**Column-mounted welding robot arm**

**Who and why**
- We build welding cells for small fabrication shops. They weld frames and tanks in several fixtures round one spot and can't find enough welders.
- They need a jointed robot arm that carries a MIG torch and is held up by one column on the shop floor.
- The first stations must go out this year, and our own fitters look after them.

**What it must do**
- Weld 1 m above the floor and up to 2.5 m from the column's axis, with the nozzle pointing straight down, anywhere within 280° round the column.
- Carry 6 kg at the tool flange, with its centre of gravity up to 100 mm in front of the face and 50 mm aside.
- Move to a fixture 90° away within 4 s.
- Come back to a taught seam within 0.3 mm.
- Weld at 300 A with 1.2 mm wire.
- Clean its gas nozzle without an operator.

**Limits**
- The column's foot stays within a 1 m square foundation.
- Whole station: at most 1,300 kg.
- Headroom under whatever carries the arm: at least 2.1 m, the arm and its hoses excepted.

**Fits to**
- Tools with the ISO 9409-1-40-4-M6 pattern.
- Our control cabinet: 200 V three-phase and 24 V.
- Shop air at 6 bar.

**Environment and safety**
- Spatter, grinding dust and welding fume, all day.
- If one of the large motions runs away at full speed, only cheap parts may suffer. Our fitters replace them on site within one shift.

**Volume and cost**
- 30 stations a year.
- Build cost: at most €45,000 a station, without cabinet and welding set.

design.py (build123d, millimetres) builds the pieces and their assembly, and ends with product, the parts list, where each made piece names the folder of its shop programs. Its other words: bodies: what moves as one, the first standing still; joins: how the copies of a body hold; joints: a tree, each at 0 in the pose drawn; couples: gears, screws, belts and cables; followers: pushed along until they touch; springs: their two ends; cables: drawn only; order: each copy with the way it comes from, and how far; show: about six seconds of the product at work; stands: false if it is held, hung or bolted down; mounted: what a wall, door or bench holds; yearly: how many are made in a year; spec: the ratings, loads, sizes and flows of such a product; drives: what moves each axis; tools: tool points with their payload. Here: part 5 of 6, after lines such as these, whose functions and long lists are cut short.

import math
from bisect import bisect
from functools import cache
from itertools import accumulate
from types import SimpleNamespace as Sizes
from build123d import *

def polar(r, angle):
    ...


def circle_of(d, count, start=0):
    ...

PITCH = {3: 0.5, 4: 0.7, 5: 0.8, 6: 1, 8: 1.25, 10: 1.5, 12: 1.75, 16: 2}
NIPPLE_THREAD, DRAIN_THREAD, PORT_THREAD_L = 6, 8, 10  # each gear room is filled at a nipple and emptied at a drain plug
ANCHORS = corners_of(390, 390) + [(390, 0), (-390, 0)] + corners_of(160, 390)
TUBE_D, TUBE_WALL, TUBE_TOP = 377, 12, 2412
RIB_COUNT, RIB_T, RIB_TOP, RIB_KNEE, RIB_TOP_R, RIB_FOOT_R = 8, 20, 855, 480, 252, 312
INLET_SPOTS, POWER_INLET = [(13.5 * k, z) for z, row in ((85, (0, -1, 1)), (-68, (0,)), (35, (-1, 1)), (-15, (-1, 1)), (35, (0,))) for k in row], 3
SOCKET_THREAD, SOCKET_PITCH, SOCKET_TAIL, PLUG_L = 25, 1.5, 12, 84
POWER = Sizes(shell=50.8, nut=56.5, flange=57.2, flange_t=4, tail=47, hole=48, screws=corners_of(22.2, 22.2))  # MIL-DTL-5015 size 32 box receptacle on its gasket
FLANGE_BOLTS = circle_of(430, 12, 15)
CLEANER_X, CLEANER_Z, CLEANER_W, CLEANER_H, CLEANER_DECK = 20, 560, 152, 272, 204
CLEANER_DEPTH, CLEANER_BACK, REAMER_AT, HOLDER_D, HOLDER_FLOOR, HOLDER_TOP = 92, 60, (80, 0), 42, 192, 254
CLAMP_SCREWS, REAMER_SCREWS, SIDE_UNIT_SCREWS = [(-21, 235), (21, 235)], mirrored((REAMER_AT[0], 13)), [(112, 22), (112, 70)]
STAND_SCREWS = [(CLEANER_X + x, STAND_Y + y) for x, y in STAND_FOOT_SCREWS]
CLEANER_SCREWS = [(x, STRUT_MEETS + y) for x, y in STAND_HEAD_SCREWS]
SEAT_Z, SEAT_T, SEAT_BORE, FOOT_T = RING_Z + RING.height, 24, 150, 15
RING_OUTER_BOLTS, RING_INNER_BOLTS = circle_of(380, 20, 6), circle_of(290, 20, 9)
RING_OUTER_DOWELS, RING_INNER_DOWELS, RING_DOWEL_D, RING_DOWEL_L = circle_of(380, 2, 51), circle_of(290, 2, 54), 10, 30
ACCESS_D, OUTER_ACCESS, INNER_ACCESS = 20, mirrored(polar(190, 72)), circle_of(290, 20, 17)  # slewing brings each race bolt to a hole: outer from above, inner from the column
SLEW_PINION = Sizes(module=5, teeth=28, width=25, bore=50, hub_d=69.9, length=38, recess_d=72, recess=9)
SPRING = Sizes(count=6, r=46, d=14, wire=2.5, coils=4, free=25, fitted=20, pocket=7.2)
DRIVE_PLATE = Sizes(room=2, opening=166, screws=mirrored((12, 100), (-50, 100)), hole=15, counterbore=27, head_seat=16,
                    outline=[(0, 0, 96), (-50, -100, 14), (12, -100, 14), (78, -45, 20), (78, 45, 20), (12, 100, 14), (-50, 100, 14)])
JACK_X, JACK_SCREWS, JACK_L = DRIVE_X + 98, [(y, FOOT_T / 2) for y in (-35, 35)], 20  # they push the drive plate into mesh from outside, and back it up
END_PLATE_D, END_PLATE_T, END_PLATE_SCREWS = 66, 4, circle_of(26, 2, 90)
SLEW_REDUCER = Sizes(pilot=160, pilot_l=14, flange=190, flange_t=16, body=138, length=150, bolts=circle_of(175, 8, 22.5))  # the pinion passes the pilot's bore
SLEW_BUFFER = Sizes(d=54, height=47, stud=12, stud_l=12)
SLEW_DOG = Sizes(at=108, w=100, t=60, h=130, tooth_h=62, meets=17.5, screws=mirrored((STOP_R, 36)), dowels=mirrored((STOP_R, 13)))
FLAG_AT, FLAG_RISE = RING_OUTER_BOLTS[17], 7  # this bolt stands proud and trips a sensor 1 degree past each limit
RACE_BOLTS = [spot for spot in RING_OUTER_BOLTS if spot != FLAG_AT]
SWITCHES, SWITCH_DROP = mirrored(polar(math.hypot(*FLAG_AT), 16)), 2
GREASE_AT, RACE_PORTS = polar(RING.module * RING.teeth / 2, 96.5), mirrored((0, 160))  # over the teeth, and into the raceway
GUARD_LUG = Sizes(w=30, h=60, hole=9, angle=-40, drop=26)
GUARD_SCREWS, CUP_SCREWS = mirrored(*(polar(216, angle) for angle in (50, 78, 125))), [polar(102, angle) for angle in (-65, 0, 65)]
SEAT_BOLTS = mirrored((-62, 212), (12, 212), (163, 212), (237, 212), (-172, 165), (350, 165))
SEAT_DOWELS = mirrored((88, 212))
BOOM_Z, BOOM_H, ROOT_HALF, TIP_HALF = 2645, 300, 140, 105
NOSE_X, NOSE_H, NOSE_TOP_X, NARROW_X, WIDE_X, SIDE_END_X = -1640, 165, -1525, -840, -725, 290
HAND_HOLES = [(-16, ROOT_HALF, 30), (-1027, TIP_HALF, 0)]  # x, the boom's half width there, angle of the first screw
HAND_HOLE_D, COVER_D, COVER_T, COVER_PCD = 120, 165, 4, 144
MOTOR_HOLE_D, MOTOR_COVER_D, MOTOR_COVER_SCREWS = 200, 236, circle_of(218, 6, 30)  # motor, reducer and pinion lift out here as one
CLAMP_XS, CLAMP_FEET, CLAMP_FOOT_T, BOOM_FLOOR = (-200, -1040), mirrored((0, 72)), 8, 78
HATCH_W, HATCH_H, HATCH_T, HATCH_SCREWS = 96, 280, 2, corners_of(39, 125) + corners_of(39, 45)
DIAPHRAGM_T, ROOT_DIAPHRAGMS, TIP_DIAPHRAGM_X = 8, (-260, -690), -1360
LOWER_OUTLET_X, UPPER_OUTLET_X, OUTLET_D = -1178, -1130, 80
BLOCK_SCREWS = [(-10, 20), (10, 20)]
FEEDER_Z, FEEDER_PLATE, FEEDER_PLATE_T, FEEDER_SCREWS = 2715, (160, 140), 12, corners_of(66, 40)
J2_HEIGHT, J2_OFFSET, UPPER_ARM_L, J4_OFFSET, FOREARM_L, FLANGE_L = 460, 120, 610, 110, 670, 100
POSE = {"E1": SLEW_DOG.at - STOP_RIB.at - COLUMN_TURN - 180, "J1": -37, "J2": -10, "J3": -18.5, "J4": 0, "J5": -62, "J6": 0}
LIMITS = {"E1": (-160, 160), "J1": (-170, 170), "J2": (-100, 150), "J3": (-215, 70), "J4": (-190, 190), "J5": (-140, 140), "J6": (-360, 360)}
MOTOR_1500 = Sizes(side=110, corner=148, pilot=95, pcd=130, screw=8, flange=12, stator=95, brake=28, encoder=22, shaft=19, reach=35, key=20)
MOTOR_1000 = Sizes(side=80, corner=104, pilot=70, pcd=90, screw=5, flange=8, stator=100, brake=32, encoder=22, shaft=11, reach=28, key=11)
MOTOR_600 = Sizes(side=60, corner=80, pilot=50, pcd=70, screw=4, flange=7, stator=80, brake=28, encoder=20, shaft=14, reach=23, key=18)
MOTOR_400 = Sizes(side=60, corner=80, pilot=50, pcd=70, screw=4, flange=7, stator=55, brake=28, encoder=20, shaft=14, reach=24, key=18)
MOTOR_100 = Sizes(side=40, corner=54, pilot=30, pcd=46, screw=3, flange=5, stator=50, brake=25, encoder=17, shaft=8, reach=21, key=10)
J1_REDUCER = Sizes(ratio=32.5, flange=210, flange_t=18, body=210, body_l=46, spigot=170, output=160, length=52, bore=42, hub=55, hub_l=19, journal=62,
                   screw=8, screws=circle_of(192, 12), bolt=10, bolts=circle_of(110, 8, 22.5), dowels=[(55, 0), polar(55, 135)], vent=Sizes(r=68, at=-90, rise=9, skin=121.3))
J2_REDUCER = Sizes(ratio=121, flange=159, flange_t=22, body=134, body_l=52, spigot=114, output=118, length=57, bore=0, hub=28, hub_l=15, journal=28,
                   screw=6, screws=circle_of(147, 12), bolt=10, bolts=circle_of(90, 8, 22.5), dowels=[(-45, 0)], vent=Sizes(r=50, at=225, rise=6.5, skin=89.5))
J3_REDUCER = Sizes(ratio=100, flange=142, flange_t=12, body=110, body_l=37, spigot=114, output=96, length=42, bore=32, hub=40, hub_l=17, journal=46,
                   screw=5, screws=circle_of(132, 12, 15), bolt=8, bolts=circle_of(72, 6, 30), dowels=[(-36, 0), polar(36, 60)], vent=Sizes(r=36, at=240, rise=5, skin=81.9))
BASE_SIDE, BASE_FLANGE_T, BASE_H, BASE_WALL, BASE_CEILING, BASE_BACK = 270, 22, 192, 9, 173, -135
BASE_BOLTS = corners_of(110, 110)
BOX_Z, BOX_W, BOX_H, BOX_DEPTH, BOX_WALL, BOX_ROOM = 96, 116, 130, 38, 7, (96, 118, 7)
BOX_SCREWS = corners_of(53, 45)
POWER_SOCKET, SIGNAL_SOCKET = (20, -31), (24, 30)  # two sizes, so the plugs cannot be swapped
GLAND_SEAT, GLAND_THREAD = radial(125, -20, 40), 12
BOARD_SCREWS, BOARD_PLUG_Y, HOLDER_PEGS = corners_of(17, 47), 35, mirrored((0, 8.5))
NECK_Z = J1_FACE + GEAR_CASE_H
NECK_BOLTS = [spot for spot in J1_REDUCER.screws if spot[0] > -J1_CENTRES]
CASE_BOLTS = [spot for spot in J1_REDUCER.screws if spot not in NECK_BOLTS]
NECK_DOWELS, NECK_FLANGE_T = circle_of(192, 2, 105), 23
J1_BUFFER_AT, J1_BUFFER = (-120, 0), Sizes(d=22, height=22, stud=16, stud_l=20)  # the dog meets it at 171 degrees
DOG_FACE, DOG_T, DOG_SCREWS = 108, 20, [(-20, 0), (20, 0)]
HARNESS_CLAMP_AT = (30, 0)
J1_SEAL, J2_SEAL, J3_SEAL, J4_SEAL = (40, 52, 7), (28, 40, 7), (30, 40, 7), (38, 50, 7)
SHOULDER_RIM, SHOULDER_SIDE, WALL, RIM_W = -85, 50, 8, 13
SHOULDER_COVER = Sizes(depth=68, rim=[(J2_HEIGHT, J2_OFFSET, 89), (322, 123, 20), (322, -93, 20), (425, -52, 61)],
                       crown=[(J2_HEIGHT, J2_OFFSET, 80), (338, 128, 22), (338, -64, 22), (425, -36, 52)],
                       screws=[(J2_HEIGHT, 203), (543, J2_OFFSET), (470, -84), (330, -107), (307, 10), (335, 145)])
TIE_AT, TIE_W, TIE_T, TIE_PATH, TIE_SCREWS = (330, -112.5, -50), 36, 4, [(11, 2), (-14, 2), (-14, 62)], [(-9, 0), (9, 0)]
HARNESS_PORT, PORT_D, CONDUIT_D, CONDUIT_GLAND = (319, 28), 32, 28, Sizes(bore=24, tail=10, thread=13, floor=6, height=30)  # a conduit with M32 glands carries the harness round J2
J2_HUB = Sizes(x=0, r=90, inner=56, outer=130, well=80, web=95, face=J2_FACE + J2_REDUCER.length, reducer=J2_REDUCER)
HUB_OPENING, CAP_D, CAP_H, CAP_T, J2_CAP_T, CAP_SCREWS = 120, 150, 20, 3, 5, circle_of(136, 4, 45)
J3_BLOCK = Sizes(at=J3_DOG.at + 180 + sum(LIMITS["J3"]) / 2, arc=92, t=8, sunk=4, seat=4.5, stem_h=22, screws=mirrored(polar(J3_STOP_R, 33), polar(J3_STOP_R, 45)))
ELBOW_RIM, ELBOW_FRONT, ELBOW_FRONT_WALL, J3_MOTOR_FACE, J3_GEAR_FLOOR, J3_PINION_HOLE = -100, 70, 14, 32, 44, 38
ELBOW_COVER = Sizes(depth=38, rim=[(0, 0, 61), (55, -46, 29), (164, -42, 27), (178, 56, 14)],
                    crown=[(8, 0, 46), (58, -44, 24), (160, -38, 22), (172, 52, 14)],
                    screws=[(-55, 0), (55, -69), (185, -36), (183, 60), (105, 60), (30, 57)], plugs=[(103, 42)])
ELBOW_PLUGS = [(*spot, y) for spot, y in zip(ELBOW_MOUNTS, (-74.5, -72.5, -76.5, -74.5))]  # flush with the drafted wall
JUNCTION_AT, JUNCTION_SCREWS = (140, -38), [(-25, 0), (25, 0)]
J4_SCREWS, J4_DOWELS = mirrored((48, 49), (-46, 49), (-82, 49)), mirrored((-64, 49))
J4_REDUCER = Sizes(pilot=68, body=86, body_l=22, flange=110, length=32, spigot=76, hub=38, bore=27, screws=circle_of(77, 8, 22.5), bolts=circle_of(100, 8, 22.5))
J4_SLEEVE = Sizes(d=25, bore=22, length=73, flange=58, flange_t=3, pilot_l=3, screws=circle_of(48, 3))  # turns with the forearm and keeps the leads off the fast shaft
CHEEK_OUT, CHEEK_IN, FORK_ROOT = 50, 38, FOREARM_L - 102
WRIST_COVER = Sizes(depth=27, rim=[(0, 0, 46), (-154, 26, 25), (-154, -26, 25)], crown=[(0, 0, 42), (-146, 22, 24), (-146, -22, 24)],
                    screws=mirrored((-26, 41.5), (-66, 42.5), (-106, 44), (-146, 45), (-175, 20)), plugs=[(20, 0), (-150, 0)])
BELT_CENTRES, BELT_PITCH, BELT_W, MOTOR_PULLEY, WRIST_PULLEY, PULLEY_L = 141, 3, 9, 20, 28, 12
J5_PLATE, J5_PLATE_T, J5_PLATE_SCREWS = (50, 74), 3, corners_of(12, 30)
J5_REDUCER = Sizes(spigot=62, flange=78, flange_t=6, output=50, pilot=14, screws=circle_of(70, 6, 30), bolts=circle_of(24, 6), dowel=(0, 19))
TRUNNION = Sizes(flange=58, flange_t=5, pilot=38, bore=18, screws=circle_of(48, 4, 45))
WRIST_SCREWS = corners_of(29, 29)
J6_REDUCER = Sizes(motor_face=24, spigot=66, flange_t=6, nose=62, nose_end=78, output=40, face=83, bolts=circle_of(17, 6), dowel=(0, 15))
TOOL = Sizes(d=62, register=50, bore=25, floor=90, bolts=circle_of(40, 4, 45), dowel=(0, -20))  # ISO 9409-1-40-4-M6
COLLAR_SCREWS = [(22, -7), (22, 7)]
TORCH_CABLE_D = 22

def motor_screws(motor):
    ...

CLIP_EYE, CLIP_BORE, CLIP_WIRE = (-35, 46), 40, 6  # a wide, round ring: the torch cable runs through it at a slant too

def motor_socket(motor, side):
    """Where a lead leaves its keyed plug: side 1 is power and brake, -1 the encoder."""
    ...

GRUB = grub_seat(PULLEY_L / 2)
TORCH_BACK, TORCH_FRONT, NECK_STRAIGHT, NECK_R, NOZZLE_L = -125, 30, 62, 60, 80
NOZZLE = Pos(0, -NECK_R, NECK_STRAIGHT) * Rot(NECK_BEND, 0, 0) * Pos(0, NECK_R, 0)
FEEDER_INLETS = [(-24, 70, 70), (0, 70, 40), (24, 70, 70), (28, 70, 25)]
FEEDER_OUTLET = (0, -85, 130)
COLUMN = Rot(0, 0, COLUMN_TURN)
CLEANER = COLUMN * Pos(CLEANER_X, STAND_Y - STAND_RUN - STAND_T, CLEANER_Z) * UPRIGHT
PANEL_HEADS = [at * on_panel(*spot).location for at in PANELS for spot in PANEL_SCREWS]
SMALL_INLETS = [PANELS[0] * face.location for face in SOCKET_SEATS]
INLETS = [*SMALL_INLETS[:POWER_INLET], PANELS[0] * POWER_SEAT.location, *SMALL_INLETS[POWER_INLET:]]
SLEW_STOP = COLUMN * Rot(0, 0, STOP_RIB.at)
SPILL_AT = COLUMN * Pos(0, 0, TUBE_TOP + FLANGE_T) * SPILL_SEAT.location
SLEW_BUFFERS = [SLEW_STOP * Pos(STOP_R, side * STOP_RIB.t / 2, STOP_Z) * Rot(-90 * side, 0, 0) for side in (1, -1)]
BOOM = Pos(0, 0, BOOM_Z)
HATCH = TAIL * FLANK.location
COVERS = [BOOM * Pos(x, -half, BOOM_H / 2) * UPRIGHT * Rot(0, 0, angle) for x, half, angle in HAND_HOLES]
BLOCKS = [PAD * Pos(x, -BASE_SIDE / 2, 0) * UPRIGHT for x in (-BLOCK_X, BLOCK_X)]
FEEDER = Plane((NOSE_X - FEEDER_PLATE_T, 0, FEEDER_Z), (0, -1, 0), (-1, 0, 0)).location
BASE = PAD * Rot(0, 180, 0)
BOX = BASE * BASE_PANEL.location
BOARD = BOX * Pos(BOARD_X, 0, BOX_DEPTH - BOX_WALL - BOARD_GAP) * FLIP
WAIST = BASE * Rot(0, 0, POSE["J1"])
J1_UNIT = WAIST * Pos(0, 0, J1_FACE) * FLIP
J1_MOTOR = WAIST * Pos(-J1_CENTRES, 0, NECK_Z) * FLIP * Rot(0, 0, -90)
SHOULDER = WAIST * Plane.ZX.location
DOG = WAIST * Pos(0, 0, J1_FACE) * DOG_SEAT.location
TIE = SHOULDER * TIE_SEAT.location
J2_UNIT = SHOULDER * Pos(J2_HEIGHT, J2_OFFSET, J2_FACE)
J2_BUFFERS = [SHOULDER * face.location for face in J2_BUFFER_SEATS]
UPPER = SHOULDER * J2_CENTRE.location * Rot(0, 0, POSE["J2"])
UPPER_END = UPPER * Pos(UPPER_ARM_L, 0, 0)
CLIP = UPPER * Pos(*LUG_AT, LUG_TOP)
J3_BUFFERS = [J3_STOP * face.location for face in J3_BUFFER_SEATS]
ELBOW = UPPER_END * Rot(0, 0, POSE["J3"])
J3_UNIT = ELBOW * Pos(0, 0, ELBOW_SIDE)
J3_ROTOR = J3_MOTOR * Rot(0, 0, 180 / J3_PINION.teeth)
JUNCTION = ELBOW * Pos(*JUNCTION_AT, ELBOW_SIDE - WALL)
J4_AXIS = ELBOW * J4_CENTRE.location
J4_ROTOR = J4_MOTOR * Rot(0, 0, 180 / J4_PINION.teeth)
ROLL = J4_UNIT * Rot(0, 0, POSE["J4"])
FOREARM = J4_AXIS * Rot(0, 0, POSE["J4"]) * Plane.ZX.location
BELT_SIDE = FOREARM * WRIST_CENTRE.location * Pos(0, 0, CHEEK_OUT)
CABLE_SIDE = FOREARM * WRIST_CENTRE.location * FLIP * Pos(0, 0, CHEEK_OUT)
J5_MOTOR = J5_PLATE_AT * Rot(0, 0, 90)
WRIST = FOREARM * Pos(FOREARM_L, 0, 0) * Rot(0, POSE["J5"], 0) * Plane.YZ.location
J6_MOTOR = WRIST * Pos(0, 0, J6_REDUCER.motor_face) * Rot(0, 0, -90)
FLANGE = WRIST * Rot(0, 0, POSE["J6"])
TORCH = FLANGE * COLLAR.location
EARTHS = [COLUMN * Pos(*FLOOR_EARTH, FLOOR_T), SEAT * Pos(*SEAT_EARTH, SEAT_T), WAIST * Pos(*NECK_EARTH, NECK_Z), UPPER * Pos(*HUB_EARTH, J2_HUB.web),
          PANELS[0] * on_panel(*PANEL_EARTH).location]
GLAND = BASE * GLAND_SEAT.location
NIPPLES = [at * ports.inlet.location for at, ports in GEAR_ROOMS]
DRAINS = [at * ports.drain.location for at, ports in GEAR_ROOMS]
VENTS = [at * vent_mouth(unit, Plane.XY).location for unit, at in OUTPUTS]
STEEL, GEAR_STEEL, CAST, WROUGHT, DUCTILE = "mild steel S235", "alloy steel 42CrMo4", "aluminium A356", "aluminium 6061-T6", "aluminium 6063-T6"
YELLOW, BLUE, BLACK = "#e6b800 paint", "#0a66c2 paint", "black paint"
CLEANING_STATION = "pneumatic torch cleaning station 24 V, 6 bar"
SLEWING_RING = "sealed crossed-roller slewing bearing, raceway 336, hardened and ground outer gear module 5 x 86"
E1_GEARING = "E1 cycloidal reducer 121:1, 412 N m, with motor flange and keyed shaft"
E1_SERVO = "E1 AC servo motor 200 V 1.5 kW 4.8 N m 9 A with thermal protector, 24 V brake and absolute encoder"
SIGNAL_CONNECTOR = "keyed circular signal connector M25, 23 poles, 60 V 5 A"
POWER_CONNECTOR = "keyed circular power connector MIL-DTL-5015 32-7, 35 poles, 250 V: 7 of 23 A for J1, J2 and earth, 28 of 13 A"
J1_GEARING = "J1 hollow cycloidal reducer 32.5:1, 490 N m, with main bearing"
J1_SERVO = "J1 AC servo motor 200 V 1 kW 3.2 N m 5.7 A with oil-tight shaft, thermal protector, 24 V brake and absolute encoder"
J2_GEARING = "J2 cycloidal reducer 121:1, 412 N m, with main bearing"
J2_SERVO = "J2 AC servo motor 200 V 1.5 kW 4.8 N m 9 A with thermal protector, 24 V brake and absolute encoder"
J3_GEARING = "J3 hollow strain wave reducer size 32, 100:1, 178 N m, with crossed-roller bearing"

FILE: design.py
J6_GEARING = "J6 strain wave gearbox size 14, 50:1, 7 N m, with crossed-roller bearing"
J6_SERVO = "J6 AC servo motor 200 V 100 W 0.32 N m 1.1 A with thermal protector, 24 V brake and absolute encoder"
WELDING_TORCH = "air-cooled robot MIG torch 350 A with 22 degree neck and collision switch"
COUNTS = {"Foot rib": RIB_COUNT, "Anchor": len(ANCHORS), "Inlet socket": len(SMALL_INLETS), "Stand screw": len(STAND_SCREWS), "Nozzle holder screw": len(CLAMP_SCREWS),
          "Reamer screw": len(REAMER_SCREWS), "Sprayer screw": len(SIDE_UNIT_SCREWS), "Cutter screw": len(SIDE_UNIT_SCREWS),
          "Cleaner screw": len(CLEANER_SCREWS), "Flange bolt": len(FLANGE_BOLTS), "Outer race bolt": len(RACE_BOLTS), "Inner race bolt": len(RING_INNER_BOLTS),
          "Overtravel sensor": len(SWITCHES), "E1 case screw": len(SLEW_REDUCER.bolts), "End plate screw": len(END_PLATE_SCREWS),
          "E1 motor screw": len(motor_screws(MOTOR_1500)), "Guard screw": len(GUARD_SCREWS), "Seat dowel": len(SEAT_DOWELS), "Seat bolt": len(SEAT_BOLTS),
          "Pedestal end": 2, "Root diaphragm": len(ROOT_DIAPHRAGMS), "Stop block": len(BLOCKS), "Block screw": len(BLOCKS) * len(BLOCK_SCREWS),
          "Round cover": len(COVERS), "Round cover screw": len(COVERS) * len(circle_of(COVER_PCD, 3)), "Hatch screw": len(HATCH_SCREWS), "Boom grommet": 2,
          "Feeder screw": len(FEEDER_SCREWS), "Base bolt": len(BASE_BOLTS), "Box screw": len(BOX_SCREWS),
          "Board spacer": len(BOARD_SCREWS), "Board screw": len(BOARD_SCREWS), "J1 case screw": len(NECK_BOLTS),
          "J1 short screw": len(CASE_BOLTS), "J1 output bolt": len(J1_REDUCER.bolts), "J1 motor screw": len(motor_screws(MOTOR_1000)),
          "Harness clamp screw": len([HARNESS_CLAMP_AT]), "Dog screw": len(DOG_SCREWS), "Tie bracket screw": len(TIE_SCREWS), "Neck dowel": len(NECK_DOWELS),
          "Shoulder cover screw": len(SHOULDER_COVER.screws), "J2 case screw": len(J2_REDUCER.screws), "J2 motor screw": len(motor_screws(MOTOR_1500)),
          "J2 output bolt": len(J2_REDUCER.bolts), "J2 cap screw": len(CAP_SCREWS), "J3 output bolt": len(J3_REDUCER.bolts), "J3 cap screw": len(CAP_SCREWS),
          "J3 case screw": len(J3_REDUCER.screws), "J3 motor screw": len(motor_screws(MOTOR_600)), "Junction screw": len(JUNCTION_SCREWS),
          "Elbow cover screw": len(ELBOW_COVER.screws), "J4 dowel": len(J4_DOWELS), "Wrist unit screw": len(J4_SCREWS), "J4 case screw": len(J4_REDUCER.screws),
          "J4 output bolt": len(J4_REDUCER.bolts), "J4 motor screw": len(motor_screws(MOTOR_400)), "J5 case screw": len(J5_REDUCER.screws),
          "J5 output bolt": len(J5_REDUCER.bolts), "J5 plate screw": len(J5_PLATE_SCREWS), "J5 motor screw": len(motor_screws(MOTOR_100)),
          "Trunnion screw": len(TRUNNION.screws), "Wrist cover": 2, "Wrist cover screw": len((BELT_SIDE, CABLE_SIDE)) * len(WRIST_COVER.screws),
          "Wrist cap screw": len(WRIST_SCREWS), "J6 case screw": len(WRIST_SCREWS), "J6 motor screw": len(motor_screws(MOTOR_100)),
          "J6 output bolt": len(J6_REDUCER.bolts), "Bracket screw": len(TOOL.bolts), "Collar screw": len(COLLAR_SCREWS), "Earth lug": len(EARTHS),
          "Earth washer": len(EARTHS), "Earth screw": len(EARTHS), "Flag bolt": len([FLAG_AT]), "Motor cover screw": len(MOTOR_COVER_SCREWS),
          "Cable clamp": len(CLAMP_XS), "Cable clamp screw": len(CLAMP_XS) * len(CLAMP_FEET), "Elbow plug": len(ELBOW_PLUGS), "Panel screw": len(PANEL_HEADS),
          "Outer race dowel": len(RING_OUTER_DOWELS), "Inner race dowel": len(RING_INNER_DOWELS), "Access plug": len(OUTER_ACCESS), "Grease nipple": 1 + len(RACE_PORTS),
          "Insulating bush": len(FEEDER_SCREWS), "Feeder washer": len(FEEDER_SCREWS), "J2 washer": len(J2_REDUCER.bolts), "J3 washer": len(J3_REDUCER.bolts),
          "J3 block screw": len(J3_BLOCK.screws), "J3 buffer": len(J3_BUFFERS), "J3 buffer screw": len(J3_BUFFERS), "J4 sleeve screw": len(J4_SLEEVE.screws),
          "Joint nipple": len(NIPPLES), "Drain plug": len(DRAINS), "Slew buffer": len(SLEW_BUFFERS), "Slew dog dowel": len(SLEW_DOG.dowels), "Slew dog screw": len(SLEW_DOG.screws),
          "Drive plate screw": len(DRIVE_PLATE.screws), "Jack screw": len(JACK_SCREWS), "Preload spring": SPRING.count, "Guard rim": 2, "Ring guard": 2, "Cup screw": len(CUP_SCREWS),
          "Power inlet screw": len(POWER.screws), "Power socket screw": len(POWER.screws), "Drive plate washer": len(DRIVE_PLATE.screws), "J2 buffer": len(J2_BUFFERS),
          "J2 buffer screw": len(J2_BUFFERS), "J1 dowel": len(J1_REDUCER.dowels), "J3 dowel": len(J3_REDUCER.dowels), "Vent plug": len(VENTS), "Vent O-ring": len(VENTS),
          "Wrist cover plug": len((BELT_SIDE, CABLE_SIDE)) * len(WRIST_COVER.plugs)}
UP, DOWN = [0, 0, 1], [0, 0, -1]


def every(*names):
    return [f"{name}-{k + 1}" for name in names for k in range(COUNTS.get(name, 1))]


def earthed(*studs):
    return [f"Earth {part}-{k}" for k in studs for part in ("lug", "washer", "screw")]


def greased(*rooms):
    return [f"{part}-{k}" for k in rooms for part in ("Joint nipple", "Drain plug")]


def vented(*joints):
    return [f"Vent {part}-{k}" for k in joints for part in ("plug", "O-ring")]


def on_cover(k, name):
    return every(name)[k * COUNTS[name] // 2:][:COUNTS[name] // 2]


def point(frame, x=0, y=0, z=0):
    return list((frame * Pos(x, y, z)).position)


def way(frame, x=0, y=0, z=1):
    return [a - b for a, b in zip(point(frame, x, y, z), point(frame))]


def back(frame):
    return way(frame, z=-1)


def made(folder, material, finish):
    return {"folder": folder, "material": material, "finish": finish}


def bought(name, finish, grams, tapped_holes=None, **more):
    return {"bought": name, "finish": finish, "grams": grams, **({"threads": tapped_holes} if tapped_holes else {}), **more}


def threads(d, spots, mouth, end, male=False, pitch=None, on=Plane.XY):
    return [{"male": male, "d": d, "pitch": pitch or PITCH[d], "from": point(on.location, *spot, mouth), "to": point(on.location, *spot, end)} for spot in spots]

def stop(buffer, grams):
    return bought(f"rubber-sleeved steel stop {buffer.d} x {buffer.height} with M{buffer.stud} 10.9 stud", "black rubber", grams, threads(buffer.stud, [(0, 0)], 0, buffer.stud_l, male=True))


SOCKET_THREADS = threads(SOCKET_THREAD, [(0, 0)], 0, -SOCKET_TAIL, male=True, pitch=SOCKET_PITCH)
CONDUIT_THREADS = threads(PORT_D, [(0, 0)], 0, -CONDUIT_GLAND.tail, male=True, pitch=SOCKET_PITCH)
SHELL_THREAD, NUT_THREAD = (threads(POWER.shell, [(0, 0)], 9, 22, male, 25.4 / 18) for male in (True, False))  # 2-18 UNS
NIPPLE_THREADS = threads(NIPPLE_THREAD, [(0, 0)], 0, -5.5, male=True)
GRUB_THREAD = threads(3, [(0, 0)], 8.5, 4, on=GRUB)
CLEANER_THREADS = [*threads(8, CLEANER_SCREWS, 0, 16),
                   *(hole for side in (1, -1) for hole in threads(6, SIDE_UNIT_SCREWS, side * CLEANER_W / 2, side * (CLEANER_W / 2 - 16), on=Plane.YZ))]


def joined(how, first, *others):
    return [[a, b, how] for a in every(first) for b in every(*others)]


def hinge(name, on, moves, frame):
    limits = {"range": [end - POSE[name] for end in LIMITS[name]]} if name in LIMITS else {}
    return {"name": name, "type": "hinge", "on": on, "moves": moves, "at": point(frame), "axis": way(frame), **limits}


def reduced(follows, drive, axis, ratio):
    return {"follows": follows, "drive": drive, "ratio": ratio, "between": every(f"{axis} reducer input", f"{axis} reducer output"), "unit": True}


def geared(axis, pinion, gear):
    return {"follows": f"{axis} rotor", "drive": f"{axis} input", "ratio": -gear.teeth / pinion.teeth, "between": every(f"{axis} pinion", f"{axis} gear")}


def drive(axis, rated, peak, speed):
    return {"joint": axis, "by": every(f"{axis} stator", f"{axis} rotor"), "rated": rated, "peak": peak, "speed": speed, "brake": True}


def put(names, toward=None, travel=60):
    """A step of the order: pieces (all their copies), single copies or a group."""
    names = [names] if isinstance(names, str) else names
    copies = [copy for name in names for copy in ([name] if name[0] == "@" or name[-2] == "-" else every(name))]
    return {"put": copies, **({"from": toward, "travel": travel} if toward else {})}


def one_by_one(name, toward, travel=60):
    return [{"put": [copy], "from": toward, "travel": travel} for copy in every(name)]


def each_its_way(name, frames, travel=30):
    return [put(copy, way(frame), travel) for copy, frame in zip(every(name), frames)]


def earth(k):
    return [put(copy, way(EARTHS[k - 1]), 30) for copy in earthed(k)]


def by_hand_hole(k):
    copies = [f"Cable clamp-{k + 1}", *every("Cable clamp screw")[2 * k:2 * k + 2]]
    return [{"put": [copy], "path": [[0, 0, 100], [HAND_HOLES[k][0] - CLAMP_XS[k], 0, 0], [0, -300, 0]]} for copy in copies]


def with_pinion(axis, rotor):
    return group(f"{axis} motor", put(servo(axis)), put(f"{axis} pinion", way(rotor)), put(f"{axis} pinion screw", way(rotor, -1, 0, 0)))


def group(name, *steps):
    return {"group": name, "steps": list(steps)}


def servo(axis):
    return [f"{axis} {part}" for part in ("stator", "rotor", "brake", "encoder")]


def reducer(axis):
    return [f"{axis} reducer {part}" for part in ("case", "output", "input")]


def cable(d, *runs, finish="black rubber"):
    """Each run is a body, its frame, and corners in that frame; every corner is rounded as widely as its legs allow."""
    bodies, corners = zip(*((body, Vector(point(frame, *spot))) for body, frame, *spots in runs for spot in spots))
    legs = [b - a for a, b in zip(corners, corners[1:])]
    turns = [0, *(math.tan(math.radians(u.get_angle(v)) / 2) + 1e-6 for u, v in zip(legs, legs[1:])), 0]
    radii = [leg.length / (a + b) for leg, a, b in zip(legs, turns, turns[1:])]
    setbacks = [0, *(turn * min(r, s) for turn, r, s in zip(turns[1:], radii, radii[1:])), 0]
    through = []
    for k, leg in enumerate(legs):
        along = leg.normalized()
        for body, at in ((bodies[k], corners[k] + along * setbacks[k]), (bodies[k + 1], corners[k + 1] - along * setbacks[k + 1])):
            if not through or math.dist(at, through[-1][1]) > 0.5:
                through.append([body, list(at), list(along)])
    return {"d": d, "finish": finish, "through": through}


WORLD, EARTH = Pos(0, 0, 0), "green and yellow plastic"


def up_the_column(inlet, x, y):
    """From the inlet panel through the slewing ring; the long free length twists as the boom slews, and lets the panel be drawn off."""
    inward = 165 - INLET_SPOTS[inlet][1] / 2
    return [("column", INLETS[inlet], (0, 0, -SOCKET_TAIL), (0, 0, -inward)), ("column", COLUMN, (2 * x, 2 * y, 1400), (2 * x, 2 * y, 1500)),
            ("boom", WORLD, (x, y, TUBE_TOP - 100), (x, y, SEAT_Z))]


def along_the_boom(inlet, x, y, lane, end=CLAMP_XS[1] - 24):
    return [*up_the_column(inlet, x, y), ("boom", BOOM, (x, y, BOOM_FLOOR), (CLAMP_XS[0] + 26, lane, BOOM_FLOOR), (end, lane, BOOM_FLOOR))]


def to_base(inlet, lane, socket, x, y):
    plug = (*socket, BOX_DEPTH + PLUG_L)
    _, side, height = point(BOX, *plug)
    x += LOWER_OUTLET_X
    return [*along_the_boom(inlet, -45, lane, lane), ("boom", BOOM, (x, y, BOOM_FLOOR), (x, y, -12), (x, side, height - BOOM_Z)), ("boom", BOX, plug)]


def over_the_nose(k, arch, sweep):
    u, v, w = FEEDER_INLETS[k]
    x = NOSE_X - FEEDER_PLATE_T - w
    return [("boom", BOOM, (x + 120, -u, BOOM_H + arch), (x, -u, BOOM_H + arch - sweep)), ("boom", FEEDER, (u, v, w))]


def to_feeder(k, x, y, lane, outlet, arch, rise=45):
    hole = UPPER_OUTLET_X + outlet[0], outlet[1]
    return [*along_the_boom(5 + k, x, y, lane), ("boom", BOOM, (hole[0], lane, BOOM_FLOOR), (*hole, BOOM_H - 5), (*hole, BOOM_H + rise)), *over_the_nose(k, arch, 80)]


def wire_conduit():
    """It leaves the boom at a slant: no bend is under R150, so 1.2 mm wire takes no set."""
    return [*along_the_boom(6, 0, 0, 30, ROOT_DIAPHRAGMS[1]), ("boom", BOOM, (UPPER_OUTLET_X + 300, 0, BOOM_FLOOR), (UPPER_OUTLET_X - 118, 0, BOOM_H + 80)), *over_the_nose(1, 80, 110)]


def plugged(body, frame, motor, side, free):
    x, y, z = motor_socket(motor, side)
    return body, frame, (x, y + free, z), (x, y, z)


def through_j1(side, x, y):
    """Power comes straight from its socket, the encoder lines from the battery board."""
    start = ("boom", BOX, (*POWER_SOCKET, BOX_DEPTH - SOCKET_TAIL), (*POWER_SOCKET, -30)) if side > 0 else ("boom", BOARD, (0, BOARD_PLUG_Y, 11), (0, BOARD_PLUG_Y, 70))
    z = BOX_Z - 26 * side
    spare = (-30, -80 * side, z), (88, -68 * side, z), (88, 8 * side, z)  # lets the box be drawn off to change the cell
    return [start, ("boom", BASE, *spare, (x, y, z), (x, y, BASE_CEILING - 16)), ("shoulder", WAIST, (x, y, BASE_CEILING), (x, y, NECK_Z))]


def round_j2(x=0, y=0, start=SHOULDER_SIDE - 2 * WALL, end=0):
    """A half circle from the shoulder's gland to the one on the J2 axis, for a lead at (x, y) in the bundle."""
    port, axis, cap = Vector(HARNESS_PORT), Vector(J2_HEIGHT, J2_OFFSET), J2_HUB.outer + CAP_H
    along, aside = (axis - port).normalized(), Vector(x, y).rotate(Axis.Z, POSE["J2"])
    a, b = port + aside - along * (2 * aside.dot(along)), axis + aside
    top = cap + CONDUIT_GLAND.height + (b - a).length / 2
    return [("shoulder", SHOULDER, (a.X, a.Y, start), (a.X, a.Y, top), (b.X, b.Y, top)), ("upper arm", UPPER, (x, y, cap + end))]


def slack_to_j2(x, y):
    """A loose loop inside the shoulder: 0.87 m of each lead is free to twist between the clamp at J1 and the J2 cap, which grips it at mid range."""
    return [("shoulder", SHOULDER, (338 + y, 4 + x, -128), (338 + y, 122 + x, -128), (385 + y, 122 + x, -20)), *round_j2(x, y, -20)]


def trunk(side, x, y, in_j1):
    return [*through_j1(side, *in_j1), ("shoulder", SHOULDER, (338 + y, *in_j1)), *slack_to_j2(x, y),
            ("upper arm", UPPER, (x, y, 113), (110, y, 110), (315, y, 100), (500, y, 121), (543, y, 122.5), (UPPER_ARM_L + x + 2.5, y, 148)),
            ("elbow", UPPER_END, (x + 2.5, y, 95), (x, y, J3_MOTOR_FACE)), ("elbow", ELBOW, (-6, y, -20), (4, y - 44, -47), (70, y - 48, -35)), ("elbow", JUNCTION, (20, y, -80), (20, y, -30))]


def through_j4(x, y):
    return [("elbow", JUNCTION, (y, x, -30), (y, x, -50)), ("elbow", J4_AXIS, (x, y, -8), (x, y, 30)), ("forearm", ROLL, (x, y, 120))]


def j5_lead(side):
    return [*through_j4(5, 4 * side), ("forearm", FOREARM, (420, 8, 6 * side)), plugged("forearm", J5_MOTOR, MOTOR_100, side, 14)]


def j6_lead(side):
    motor, lane = FOREARM_L - BELT_CENTRES, CHEEK_OUT + 18
    x, y, z = motor_socket(MOTOR_100, side)
    return [*through_j4(-5, 4 * side),
            ("forearm", FOREARM, (440, 0, -12 * side), (motor - 10, 10, -27 * side), (motor, lane, -27 * side), (FOREARM_L, lane, -3 * side), (FOREARM_L, CHEEK_OUT + 4, -3 * side), (FOREARM_L, CHEEK_IN + 2, -3 * side)),
            ("wrist", WRIST, (y + 3, -2 * side, 0)), ("wrist", J6_MOTOR, (x, y + 3, z + 20), (x, y + 3, z + 7))]


TORCH_CABLE = cable(TORCH_CABLE_D, ("boom", FEEDER, FEEDER_OUTLET, (0, -110, FEEDER_OUTLET[2]), (15, -200, 154)),
                    ("upper arm", UPPER, (-260, 135, 175), (20, 118, 165), (290, 58, 158)), ("upper arm", CLIP, (-50, *CLIP_EYE), (0, *CLIP_EYE), (50, *CLIP_EYE)),
                    ("upper arm", UPPER, (580, 45, 185), (1050, -15, 150)), ("tool", TORCH, (140, 485, -150), (125, 385, -15), (105, 255, -50), (50, 85, -255), (0, 0, -195), (0, 0, TORCH_BACK)))  # the torch cable slides in its guide and draws on this loop
COLUMN_STEPS = [
    put("Floor plate"), put("Column tube", UP), put("Foot rib", UP, 2400), put("Column flange", UP), put("Stop rib", way(SLEW_STOP, 1, 0, 0)), put("Anchor", UP, 80), *earth(1),
    group("inlets", put("Inlet panel"), *(put(name, way(INLETS[POWER_INLET])) for name in ("Power inlet", "Power inlet screw")), *each_its_way("Inlet socket", SMALL_INLETS), *earth(5)),
    put("@inlets", way(COLUMN, 0, 1, 0)), put("Column cover", way(COLUMN, 0, 1, 0)), *each_its_way("Panel screw", PANEL_HEADS)]
SLEW_STEPS = [
    group("seat", put("Seat plate"), put("Seat dowel", UP), put("Overtravel sensor", UP), put("Grease nipple", UP), *earth(2),
          put("Drive plate", UP), put("Drive plate washer", DOWN), put("Drive plate screw", DOWN)),
    group("slewing ring", put(["Slewing ring gear", "Slewing inner ring"]), put("Outer race dowel", DOWN), put("Inner race dowel", UP)),
    group("slew unit", put("Adapter flange"), put("@slewing ring", UP, 80), put("Outer race bolt", UP, 80),
          put("Flag spacer", UP), put("Flag bolt", UP, 80), put("@seat", UP), put("Inner race bolt", DOWN, 110)),
    put("@slew unit", UP), *one_by_one("Flange bolt", DOWN), *each_its_way("Slew buffer", SLEW_BUFFERS), put("Spill elbow", way(SPILL_AT), 30)]
DRIVE_STEPS = [  # with the boom in place; the mesh is gauged and set before the guards go on
    group("split pinion", put("Slew pinion"), put("Preload spring", UP, 30), put("Preload gear", UP, 30)),
    group("slew drive", put(reducer("E1")), put("Pinion collar", DOWN), put("@split pinion", DOWN), put("Pinion end plate", DOWN), put("End plate screw", DOWN),
          put(servo("E1"), UP), put("E1 motor screw", UP, 170)),
    put("@slew drive", UP, 520), put("E1 case screw", UP, 440), put("Jack screw", [1, 0, 0], 70), put("Gauge plug", DOWN, 30),
    *(step for k, side in ((1, 1), (2, -1)) for step in (group(f"guard half {k}", put(f"Guard rim-{k}"), put(f"Ring guard-{k}", DOWN)), put(f"@guard half {k}", [0, side, 0], 300))),
    put("Guard screw", UP),
    group("cup", put("Cup rim"), put("Pinion guard", DOWN), put("Guard bottom", DOWN), put("Guard lug", [*polar(1, GUARD_LUG.angle), 0])),
    {"put": ["@cup"], "path": [[8, 0, 0], [0, 0, -100]]}, put("Cup screw", DOWN),
    group("slew stop", put("Slew dog"), put("Slew dog dowel", UP)), put("@slew stop", DOWN), put("Slew dog screw", UP, 80)]
BOOM_STEPS = [
    group("boom box", put("Foot plate"), put("Boom far side", UP), put("Pedestal end-1", [-1, -1, 0], 250), put("Pedestal end-2", [1, 0, 0], 200),
          put("Boom bottom", UP, 320), put("Root diaphragm", UP, 320), put("Tip diaphragm", UP, 320),
          put("Boom near side", [0, -1, 0], 150), put("Tail floor", [1, 0, 0], 150), put("Tail wall", [1, 0, 0], 150),
          put("Boom top", UP, 320), put("Robot pad", DOWN)),
    put("@boom box", UP, 350), put("Seat bolt", UP), *DRIVE_STEPS,
    put("Access plug", UP, 30), put("Boom grommet-1", DOWN), put("Boom grommet-2", UP), put("Stop block", [0, -1, 0]), put("Block screw", [0, -1, 0]),
    *by_hand_hole(0), *by_hand_hole(1), put("Round cover", [0, -1, 0]), put("Round cover screw", [0, -1, 0]), put("Motor cover", UP), put("Motor cover screw", UP),
    group("hatch", put("Tail hatch"), put("Hatch grip", way(HATCH)), put("Grip screw", back(HATCH))), put("@hatch", way(HATCH)), put("Hatch screw", way(HATCH))]
WRIST_STEPS = [
    group("J6 drive", put(reducer("J6")), put("J6 dowel", way(WRIST)), put(servo("J6"), back(WRIST)), put("J6 motor screw", back(WRIST), 110)),
    group("J5 drive", put("J5 motor plate"), put(servo("J5"), back(J5_MOTOR)), put("J5 motor screw", back(J5_MOTOR), 110), put("Motor pulley", way(J5_MOTOR)),
          put("Motor pulley screw", way(J5_MOTOR, -1, 0, 0))),
    group("belted pulley", put("Wrist pulley"), put("J5 belt", way(BELT_SIDE))),  # the slots don't slacken the belt enough to pass a flange
    group("J5 reducer", put(reducer("J5")), put("J5 dowel", back(BELT_SIDE))),
    group("J4 reducer", put(reducer("J4")), put("J4 sleeve", way(J4_AXIS), 90), put("J4 sleeve screw", way(J4_AXIS))),
    group("sealed J4 case", put("J4 gear case"), put("J4 body O-ring", way(J4_AXIS))),
    with_pinion("J4", J4_ROTOR),
    group("J4 drive", put("J4 adapter"), put("J4 oil seal", back(J4_AXIS)), put("J4 motor O-ring", back(J4_AXIS)), put("@J4 motor", back(J4_AXIS)), put("J4 motor screw", back(J4_AXIS), 120)),
    group("wrist unit", put("Forearm"), put("Wrist housing", way(J4_AXIS), 160), put("@J5 reducer", way(BELT_SIDE)), put("J5 case screw", way(BELT_SIDE)),
          put("J5 output bolt", way(CABLE_SIDE), 110), put(["Wrist bearing inner ring", "Wrist bearing outer ring"], way(CABLE_SIDE)),
          put("Trunnion", way(CABLE_SIDE)), put("Trunnion screw", way(CABLE_SIDE)), put("@J6 drive", way(WRIST), 150), put("J6 case screw", way(WRIST)),
          put("Wrist cap", back(WRIST)), put("Wrist cap screw", back(WRIST)), put("Tool flange", way(WRIST)), put("J6 output bolt", way(WRIST)), put("Tool dowel", way(WRIST)),
          put("@J5 drive", way(BELT_SIDE), 120), put("@belted pulley", way(BELT_SIDE)), put("Wrist pulley screw", way(BELT_SIDE, -1, 0, 0)),
          put("J5 plate screw", way(BELT_SIDE)),
          *(step for k, side in enumerate((BELT_SIDE, CABLE_SIDE)) for step in (
              put(f"Wrist cover-{k + 1}", way(side)),
              *({"put": on_cover(k, name), "from": way(side), "travel": 60} for name in ("Wrist cover screw", "Wrist cover plug")))),
          put("@J4 reducer", back(J4_AXIS)), put("J4 output bolt", back(J4_AXIS), 90), put("@sealed J4 case", back(J4_AXIS), 90), put("J4 case screw", back(J4_AXIS)),
          put("J4 gear", back(J4_AXIS)), put("J4 dowel", back(J4_AXIS)), put("J4 O-ring", back(J4_AXIS)), put("@J4 drive", back(J4_AXIS)))]
ARM_STEPS = [
    with_pinion("J1", J1_MOTOR), with_pinion("J3", J3_ROTOR),
    group("J1 reducer", put(reducer("J1")), put("J1 gear", back(J1_UNIT)), put("J1 O-ring", back(J1_UNIT)), put("J1 dowel", way(J1_UNIT))),
    group("J2 reducer", put(reducer("J2")), put("J2 O-ring", back(J2_UNIT)), put("J2 dowel", way(J2_UNIT))),
    group("J3 reducer", put(reducer("J3")), put("J3 gear", back(J3_UNIT)), put("J3 O-ring", back(J3_UNIT)), put("J3 dowel", way(J3_UNIT))),
    group("sealed base", put("Base"), put("J1 oil seal", DOWN), put(["J1 face O-ring", "Vent O-ring-1"], DOWN), put("J1 buffer", DOWN), put("Base gland", way(GLAND))),
    group("panel", put("Connector box"), put(["Base socket", "Power socket"], way(BOX)), put("Power socket screw", way(BOX)),
          put("Board spacer", back(BOX)), put("Battery board", back(BOX)), put("Board screw", back(BOX))),
    group("elbow drive", put("Elbow casing"), put("J3 sleeve", way(ELBOW)), put("Elbow plug", back(J4_AXIS)), put("Junction", back(ELBOW), 180), put("Junction screw", way(ELBOW)),
          put("J3 motor O-ring", back(ELBOW), 180), put("@J3 motor", back(ELBOW), 180), put("J3 motor screw", back(ELBOW), 160),
          put("@J3 reducer", way(ELBOW), 90), put("J3 stop dog", way(ELBOW)), put("J3 case screw", way(ELBOW), 80)),
    group("J3 stop", put("J3 stop block"), *each_its_way("J3 buffer", J3_BUFFERS), *each_its_way("J3 buffer screw", J3_BUFFERS)),
    group("sealed arm", put("Upper arm"), put(["Vent O-ring-2", "Vent O-ring-3"], back(UPPER))),
    group("arm", put("J1 gear case"), put("J1 sleeve", DOWN, 110), put("J1 motor O-ring", DOWN), put("@J1 motor", DOWN), put("J1 motor screw", DOWN, 180), put("Neck dowel", DOWN),
          put("Harness clamp", DOWN, 180), put("Harness clamp screw", DOWN), *earth(3),
          put("Shoulder", DOWN, 180), put("@J1 reducer", UP, 110), put("J1 case screw", UP, 110), put("J1 short screw", UP, 90),
          put("@sealed base", UP), put("J1 output bolt", UP, 230),
          put("J2 oil seal", way(UPPER), 110), put("@J2 reducer", way(UPPER), 110), put("J2 case screw", way(UPPER), 110),
          put(servo("J2"), back(UPPER), 170), put("J2 motor screw", back(UPPER), 180),
          *each_its_way("J2 buffer", J2_BUFFERS), *each_its_way("J2 buffer screw", J2_BUFFERS, 50), put("@sealed arm", way(UPPER), 90),
          put("J2 washer", way(UPPER), 90), put("J2 output bolt", way(UPPER), 90), put("@J3 stop", back(UPPER)), put("J3 block screw", back(UPPER)),
          *earth(4), put("J3 oil seal", back(UPPER)), put("J3 face O-ring", back(UPPER)),
          put("Core plug", back(UPPER), 20), put("@elbow drive", back(UPPER), 90), put("J3 washer", way(UPPER), 80), put("J3 output bolt", way(UPPER), 80),
          put("@wrist unit", way(J4_AXIS), 130), *one_by_one("Wrist unit screw", way(J4_AXIS), 100),
          *(put(name, way(UPPER)) for name in ("J2 cap", "J2 cap screw", "Cap gland", "J3 cap", "J3 cap screw", "Shoulder gland", "Cable clip", "Clip screw")),
          *(put(name, back(UPPER), 90) for name in ("Shoulder cover", "Shoulder cover screw", "Elbow cover", "Elbow cover screw", "Elbow cover plug")),
          put("J1 stop dog", way(DOG)), put("Dog screw", way(DOG)), put("Tie bracket", way(TIE)), put("Tie bracket screw", way(TIE), 80),
          put("@panel", way(BOX)), put("Box screw", way(BOX), 80), *each_its_way("Joint nipple", NIPPLES), *each_its_way("Drain plug", DRAINS), *each_its_way("Vent plug", VENTS)),
    put("@arm", DOWN), *one_by_one("Base bolt", DOWN), put(["Base plug", "Power plug"], way(BOX))]
WELDING_STEPS = [
    put("Feeder plate", way(FEEDER)), put("Wire feeder", way(FEEDER)), *(put(name, way(FEEDER), 45) for name in ("Insulating bush", "Feeder washer", "Feeder screw")),
    group("keyed bracket", put("Torch bracket"), put("Torch key", way(FLANGE, 1, 0, 0))),
    put("@keyed bracket", way(FLANGE)), put("Bracket screw", way(FLANGE)), put("Torch body", back(TORCH)), put("Collar screw", way(FLANGE, -1, 0, 0)),
    put("Torch neck", way(TORCH)), put("Gas nozzle", way(TORCH * NOZZLE), 90),
    group("stand", put("Stand foot"), put("Cleaner stand", UP), put("Stand head", way(CLEANER))),
    put("@stand", UP), put("Stand screw", UP),
    group("cleaner", put("Cleaner body"), put("Cleaner clamp", UP, 280), put("Nozzle holder screw", back(CLEANER), 80), put("Cleaner reamer", way(CLEANER), 90), put("Reamer screw", DOWN),
          put("Cleaner sprayer", way(CLEANER, -1, 0, 0)), put("Sprayer screw", way(CLEANER, -1, 0, 0), 120), put("Cleaner cutter", way(CLEANER, 1, 0, 0)), put("Cutter screw", way(CLEANER, 1, 0, 0), 120)),
    put("@cleaner", way(CLEANER)), put("Cleaner screw", back(CLEANER))]
OVER_CLEANER = {"E1": 82, "J1": -109.6, "J2": -1.9, "J3": -5.4, "J4": 38.8, "J5": -21.5, "J6": 45}

product = {
    "name": "Column-mounted welding robot with slewing boom",
    "yearly": 30,
    "pieces": {
        "Floor plate": made("floor_plate", STEEL, BLUE),
        "Column tube": made("column_tube", STEEL, BLUE),
        "Foot rib": made("foot_rib", STEEL, BLUE),
        "Column flange": made("column_flange", STEEL, BLUE),
        "Anchor": bought("bonded floor anchor M24 with large washer and nut", "zinc steel", 550),
        "Inlet panel": made("inlet_panel", STEEL, BLUE),
        "Column cover": made("column_cover", STEEL, BLUE),
        "Panel screw": {"bought": "ISO4762 M6x16"},
        "Inlet socket": bought("keyed bulkhead socket M25 for power, signal or media, each with its own coding", "nickel", 70, SOCKET_THREADS),
        "Power inlet": bought(POWER_CONNECTOR, "nickel", 115),
        "Power inlet screw": {"bought": "ISO4762 M4x10"},
        "Stand foot": made("stand_foot", STEEL, BLUE),
        "Cleaner stand": made("cleaner_stand", STEEL, BLUE),
        "Stand head": made("stand_head", STEEL, BLUE),
        "Stand screw": {"bought": "ISO4762 M10x30"},
        "Cleaner body": bought(CLEANING_STATION, "#2a56a8 paint", 4200, CLEANER_THREADS),
        "Cleaner clamp": bought("gas nozzle holder of the cleaning station", "aluminium", 300, threads(5, CLAMP_SCREWS, CLEANER_BACK, CLEANER_BACK + 12)),
        "Cleaner reamer": bought("air spindle with nozzle reamer", "steel", 750, threads(6, REAMER_SCREWS, 16, 30, on=Plane.ZX)),
        "Cleaner sprayer": bought("anti-spatter sprayer", "aluminium", 450),
        "Cleaner cutter": bought("pneumatic wire cutter", "steel", 1300),
        "Nozzle holder screw": {"bought": "ISO4762 M5x40"},
        "Reamer screw": {"bought": "ISO4762 M6x25"},
        "Sprayer screw": {"bought": "ISO4762 M6x30"},
        "Cutter screw": {"bought": "ISO4762 M6x30"},
        "Cleaner screw": {"bought": "ISO4762 M8x25"},
        "Adapter flange": made("adapter_flange", STEEL, YELLOW),
        "Flange bolt": {"bought": "ISO4762 M16x40"},
        "Stop rib": made("stop_rib", STEEL, BLUE),
        "Gauge plug": bought("rubber blanking plug 20", "black rubber", 5, material="rubber EPDM"),
        "Spill elbow": bought("push-in elbow M6 for 6 mm tube", "nickel", 8, NIPPLE_THREADS),
        "Slewing ring gear": bought(SLEWING_RING, "steel", 15800),
        "Outer race bolt": {"bought": "ISO4762 M12x50"},
        "Outer race dowel": {"bought": "ISO2338 10x30"},
        "Seat plate": made("seat_plate", STEEL, YELLOW),
        "Slewing inner ring": bought(SLEWING_RING, "steel", 14500),
        "Inner race bolt": {"bought": "ISO4762 M12x50"},
        "Inner race dowel": {"bought": "ISO2338 10x30"},
        "Slew buffer": bought("elastomer profile damper 54 x 47, 22 mm stroke, 330 J, with M12 stud", "black rubber", 70, threads(SLEW_BUFFER.stud, [(0, 0)], 0, SLEW_BUFFER.stud_l, male=True)),
        "Slew dog": made("slew_dog", STEEL, YELLOW),
        "Slew dog dowel": {"bought": "ISO2338 12x30"},
        "Slew dog screw": {"bought": "ISO4762 M16x65"},
        "Overtravel sensor": bought("inductive sensor M12 24 V, 4 mm range, normally closed", "nickel", 30, threads(12, [(0, 0)], SEAT_T, -SWITCH_DROP, male=True, pitch=1)),
        "Drive plate": made("drive_plate", STEEL, "blackened steel"),
        "Drive plate washer": {"bought": "ISO7089 M12"},
        "Drive plate screw": {"bought": "ISO4762 M12x25"},
        "Jack screw": {"bought": "ISO4026 M8x20"},
        "E1 reducer case": bought(E1_GEARING, BLACK, 9500, threads(8, motor_screws(MOTOR_1500), SLEW_REDUCER.length, SLEW_REDUCER.length - 18)),
        "E1 reducer output": bought(E1_GEARING, "steel", 7000, threads(8, END_PLATE_SCREWS, SLEW_PINION.recess + 0.5, SLEW_PINION.recess + 20)),
        "E1 reducer input": bought(E1_GEARING, "steel", 370),
        "E1 case screw": {"bought": "ISO4762 M8x30"},
        "Slew pinion": made("slew_pinion", GEAR_STEEL, "blackened steel"),
        "Preload gear": made("preload_gear", GEAR_STEEL, "blackened steel"),
        "Preload spring": made("preload_spring", "spring steel", "steel"),
        "Pinion collar": made("pinion_collar", STEEL, "zinc steel"),
        "Pinion end plate": made("pinion_end_plate", STEEL, "zinc steel"),
        "End plate screw": {"bought": "ISO7380 M8x20"},
        "E1 stator": bought(E1_SERVO, BLACK, 3800),
        "E1 rotor": bought(E1_SERVO, "steel", 1500),
        "E1 brake": bought(E1_SERVO, BLACK, 1200),
        "E1 encoder": bought(E1_SERVO, "red plastic", 200),
        "E1 motor screw": {"bought": "ISO4762 M8x25"},
        "Guard rim": made("guard_rim", STEEL, YELLOW),
        "Ring guard": made("ring_guard", STEEL, YELLOW),
        "Cup rim": made("cup_rim", STEEL, YELLOW),
        "Cup screw": {"bought": "ISO7380 M6x16"},
        "Pinion guard": made("pinion_guard", STEEL, YELLOW),
        "Guard bottom": made("guard_bottom", STEEL, YELLOW),
        "Guard lug": made("guard_lug", STEEL, YELLOW),
        "Guard screw": {"bought": "ISO4762 M6x30"},
        "Foot plate": made("foot_plate", STEEL, YELLOW),
        "Seat dowel": {"bought": "ISO2338 12x30"},
        "Seat bolt": {"bought": "ISO4762 M16x35"},
        "Access plug": bought("rubber blanking plug 20", "black rubber", 5, material="rubber EPDM"),
        "Boom near side": made("boom_near_side", STEEL, YELLOW),
        "Boom far side": made("boom_far_side", STEEL, YELLOW),
        "Boom bottom": made("boom_bottom", STEEL, YELLOW),
        "Boom top": made("boom_top", STEEL, YELLOW),
        "Pedestal end": made("pedestal_end", STEEL, YELLOW),
        "Tail floor": made("tail_floor", STEEL, YELLOW),
        "Tail wall": made("tail_wall", STEEL, YELLOW),
        "Root diaphragm": made("root_diaphragm", STEEL, YELLOW),
        "Tip diaphragm": made("tip_diaphragm", STEEL, YELLOW),
        "Robot pad": made("robot_pad", STEEL, YELLOW),
        "Stop block": made("stop_block", STEEL, "blackened steel"),
        "Block screw": {"bought": "ISO4762 M8x16"},
        "Round cover": made("round_cover", STEEL, YELLOW),
        "Round cover screw": {"bought": "ISO4762 M6x12"},
        "Tail hatch": made("tail_hatch", STEEL, YELLOW),
        "Hatch screw": {"bought": "ISO7380 M5x10"},
        "Hatch grip": bought("finger grip with M5 insert", "grey plastic", 12, threads(5, [(0, 0)], 0, 10)),
        "Grip screw": {"bought": "ISO7380 M5x10"},
        "Boom grommet": bought("rubber grommet for an 80 mm hole", "black rubber", 70, material="rubber EPDM"),
        "Feeder plate": made("feeder_plate", "acetal (POM)", "black plastic"),
        "Wire feeder": bought("four-roll wire feeder 42 V 100 W with gas valve", "dark grey paint", 6500),
        "Insulating bush": bought("shouldered insulating bush M8, glass-filled nylon", "black plastic", 1.5),
        "Feeder washer": {"bought": "ISO7089 M8"},
        "Feeder screw": {"bought": "ISO4762 M8x35"},
        "Base": made("base", "cast iron", YELLOW),
        "Base bolt": {"bought": "ISO4762 M16x45"},
        "Connector box": made("connector_box", WROUGHT, BLACK),
        "Box screw": {"bought": "ISO4762 M4x50"},
        "Base socket": bought(SIGNAL_CONNECTOR, "nickel", 70, SOCKET_THREADS),
        "Base plug": bought(SIGNAL_CONNECTOR, "grey paint", 160),
        "Power socket": bought(POWER_CONNECTOR, "nickel", 115, SHELL_THREAD),
        "Power socket screw": {"bought": "ISO4762 M4x10"},
        "Power plug": bought(POWER_CONNECTOR, "grey paint", 240, NUT_THREAD),
        "Base gland": bought("cable gland M12 for a 5 mm lead", "black plastic", 4, threads(GLAND_THREAD, [(0, 0)], 0, -8, male=True, pitch=SOCKET_PITCH)),
        "Battery board": made("battery_board", "FR4", "green plastic"),
        "Board spacer": bought("nylon spacer 3.2 x 6 x 6", "white plastic", 0.1),
        "Board screw": {"bought": "ISO4762 M3x12"},
        "Shoulder": made("shoulder", CAST, YELLOW),
        "J1 reducer case": bought(J1_GEARING, "blackened steel", 6000),
        "J1 reducer output": bought(J1_GEARING, "steel", 6500, threads(J1_REDUCER.bolt, J1_REDUCER.bolts, J1_REDUCER.length, J1_REDUCER.length - 20)),
        "J1 reducer input": bought(J1_GEARING, "steel", 400),
        "J1 O-ring": bought(f"NBR O-ring {J1_REDUCER.spigot - 4} x 2", "black rubber", 2, material="rubber NBR"),
        "J1 case screw": {"bought": "ISO4762 M8x70"},
        "J1 short screw": {"bought": "ISO4762 M8x35"},
        "J1 output bolt": {"bought": "ISO4762 M10x35"},
        "J1 dowel": {"bought": "ISO2338 6x24"},
        "J1 oil seal": bought("NBR shaft seal %d x %d x %d" % J1_SEAL, "black rubber", 8, material="rubber NBR"),
        "J1 gear case": made("j1_gear_case", WROUGHT, YELLOW),
        "J1 sleeve": made("j1_sleeve", "steel C45", "steel"),
        "J1 gear": made("j1_gear", GEAR_STEEL, "blackened steel"),
        "J1 pinion": made("j1_pinion", GEAR_STEEL, "blackened steel"),
        "J1 stator": bought(J1_SERVO, BLACK, 2000),
        "J1 rotor": bought(J1_SERVO, "steel", 750),
        "J1 brake": bought(J1_SERVO, BLACK, 700),
        "J1 encoder": bought(J1_SERVO, "red plastic", 150),
        "J1 motor screw": {"bought": "ISO4762 M5x16"},
        "Harness clamp": bought("cushioned cable clamp 32", "black plastic", 6),
        "Harness clamp screw": {"bought": "ISO4762 M5x10"},
        "J1 stop dog": made("j1_stop_dog", STEEL, YELLOW),
        "Dog screw": {"bought": "ISO4762 M12x40"},
        "J1 buffer": stop(J1_BUFFER, 80),
        "Tie bracket": made("tie_bracket", STEEL, BLACK),
        "Tie bracket screw": {"bought": "ISO7380 M5x10"},
        "Neck dowel": {"bought": "ISO2338 6x16"},
        "Shoulder cover": made("shoulder_cover", "PA12", YELLOW),
        "Shoulder cover screw": {"bought": "ISO4762 M4x10"},
        "Shoulder gland": bought("conduit gland M32 for 28 mm spatter-proof corrugated conduit", "black plastic", 16, CONDUIT_THREADS),
        "J2 buffer": made("j2_buffer", DUCTILE, "aluminium"),
        "J2 buffer screw": {"bought": "ISO4762 M6x12"},
        "Upper arm": made("upper_arm", CAST, YELLOW),
        "J2 reducer case": bought(J2_GEARING, "blackened steel", 2500),
        "J2 reducer output": bought(J2_GEARING, "steel", 3600, threads(J2_REDUCER.bolt, J2_REDUCER.bolts, J2_REDUCER.length, J2_REDUCER.length - 20)),
        "J2 reducer input": bought(J2_GEARING, "steel", 200),
        "J2 O-ring": bought(f"NBR O-ring {J2_REDUCER.spigot - 4} x 2", "black rubber", 2, material="rubber NBR"),
        "J2 case screw": {"bought": "ISO4762 M6x35"},
        "J2 oil seal": bought("NBR shaft seal %d x %d x %d" % J2_SEAL, "black rubber", 8, material="rubber NBR"),
        "J2 stator": bought(J2_SERVO, BLACK, 3800),
        "J2 rotor": bought(J2_SERVO, "steel", 1500),
        "J2 brake": bought(J2_SERVO, BLACK, 1200),
        "J2 encoder": bought(J2_SERVO, "red plastic", 200),
        "J2 motor screw": {"bought": "ISO4762 M8x30"},
        "J2 washer": {"bought": "ISO7089 M10"},
        "J2 output bolt": {"bought": "ISO4762 M10x30"},
        "J2 dowel": {"bought": "ISO2338 6x16"},
        "J2 cap": made("j2_cap", WROUGHT, YELLOW),
        "J2 cap screw": {"bought": "ISO7380 M4x10"},
        "J3 washer": {"bought": "ISO7089 M8"},
        "J3 output bolt": {"bought": "ISO4762 M8x25"},

        "J3 stop block": made("j3_stop_block", GEAR_STEEL, "blackened steel"),
        "J3 block screw": {"bought": "ISO7380 M6x16"},
        "J3 buffer": made("j3_buffer", DUCTILE, "aluminium"),
        "J3 buffer screw": {"bought": "ISO4762 M4x8"},
        "J3 dowel": {"bought": "ISO2338 6x24"},
        "J3 cap": made("j3_cap", "PA12", YELLOW),
        "J3 cap screw": {"bought": "ISO7380 M4x8"},
        "Cap gland": bought("swivel conduit gland M32 for 28 mm conduit, with slit strain relief insert", "black plastic", 20, CONDUIT_THREADS),
        "Core plug": bought("rubber blanking plug 25", "black rubber", 8, material="rubber EPDM"),
        "Cable clip": bought("stand-off guide ring, 40 mm inside, for a 22 mm torch cable", "zinc steel", 50),
        "Clip screw": {"bought": "ISO4762 M8x20"},
        "J3 oil seal": bought("NBR shaft seal %d x %d x %d" % J3_SEAL, "black rubber", 8, material="rubber NBR"),
        "Elbow casing": made("elbow_casing", CAST, YELLOW),
        "J3 reducer case": bought(J3_GEARING, "blackened steel", 2000),
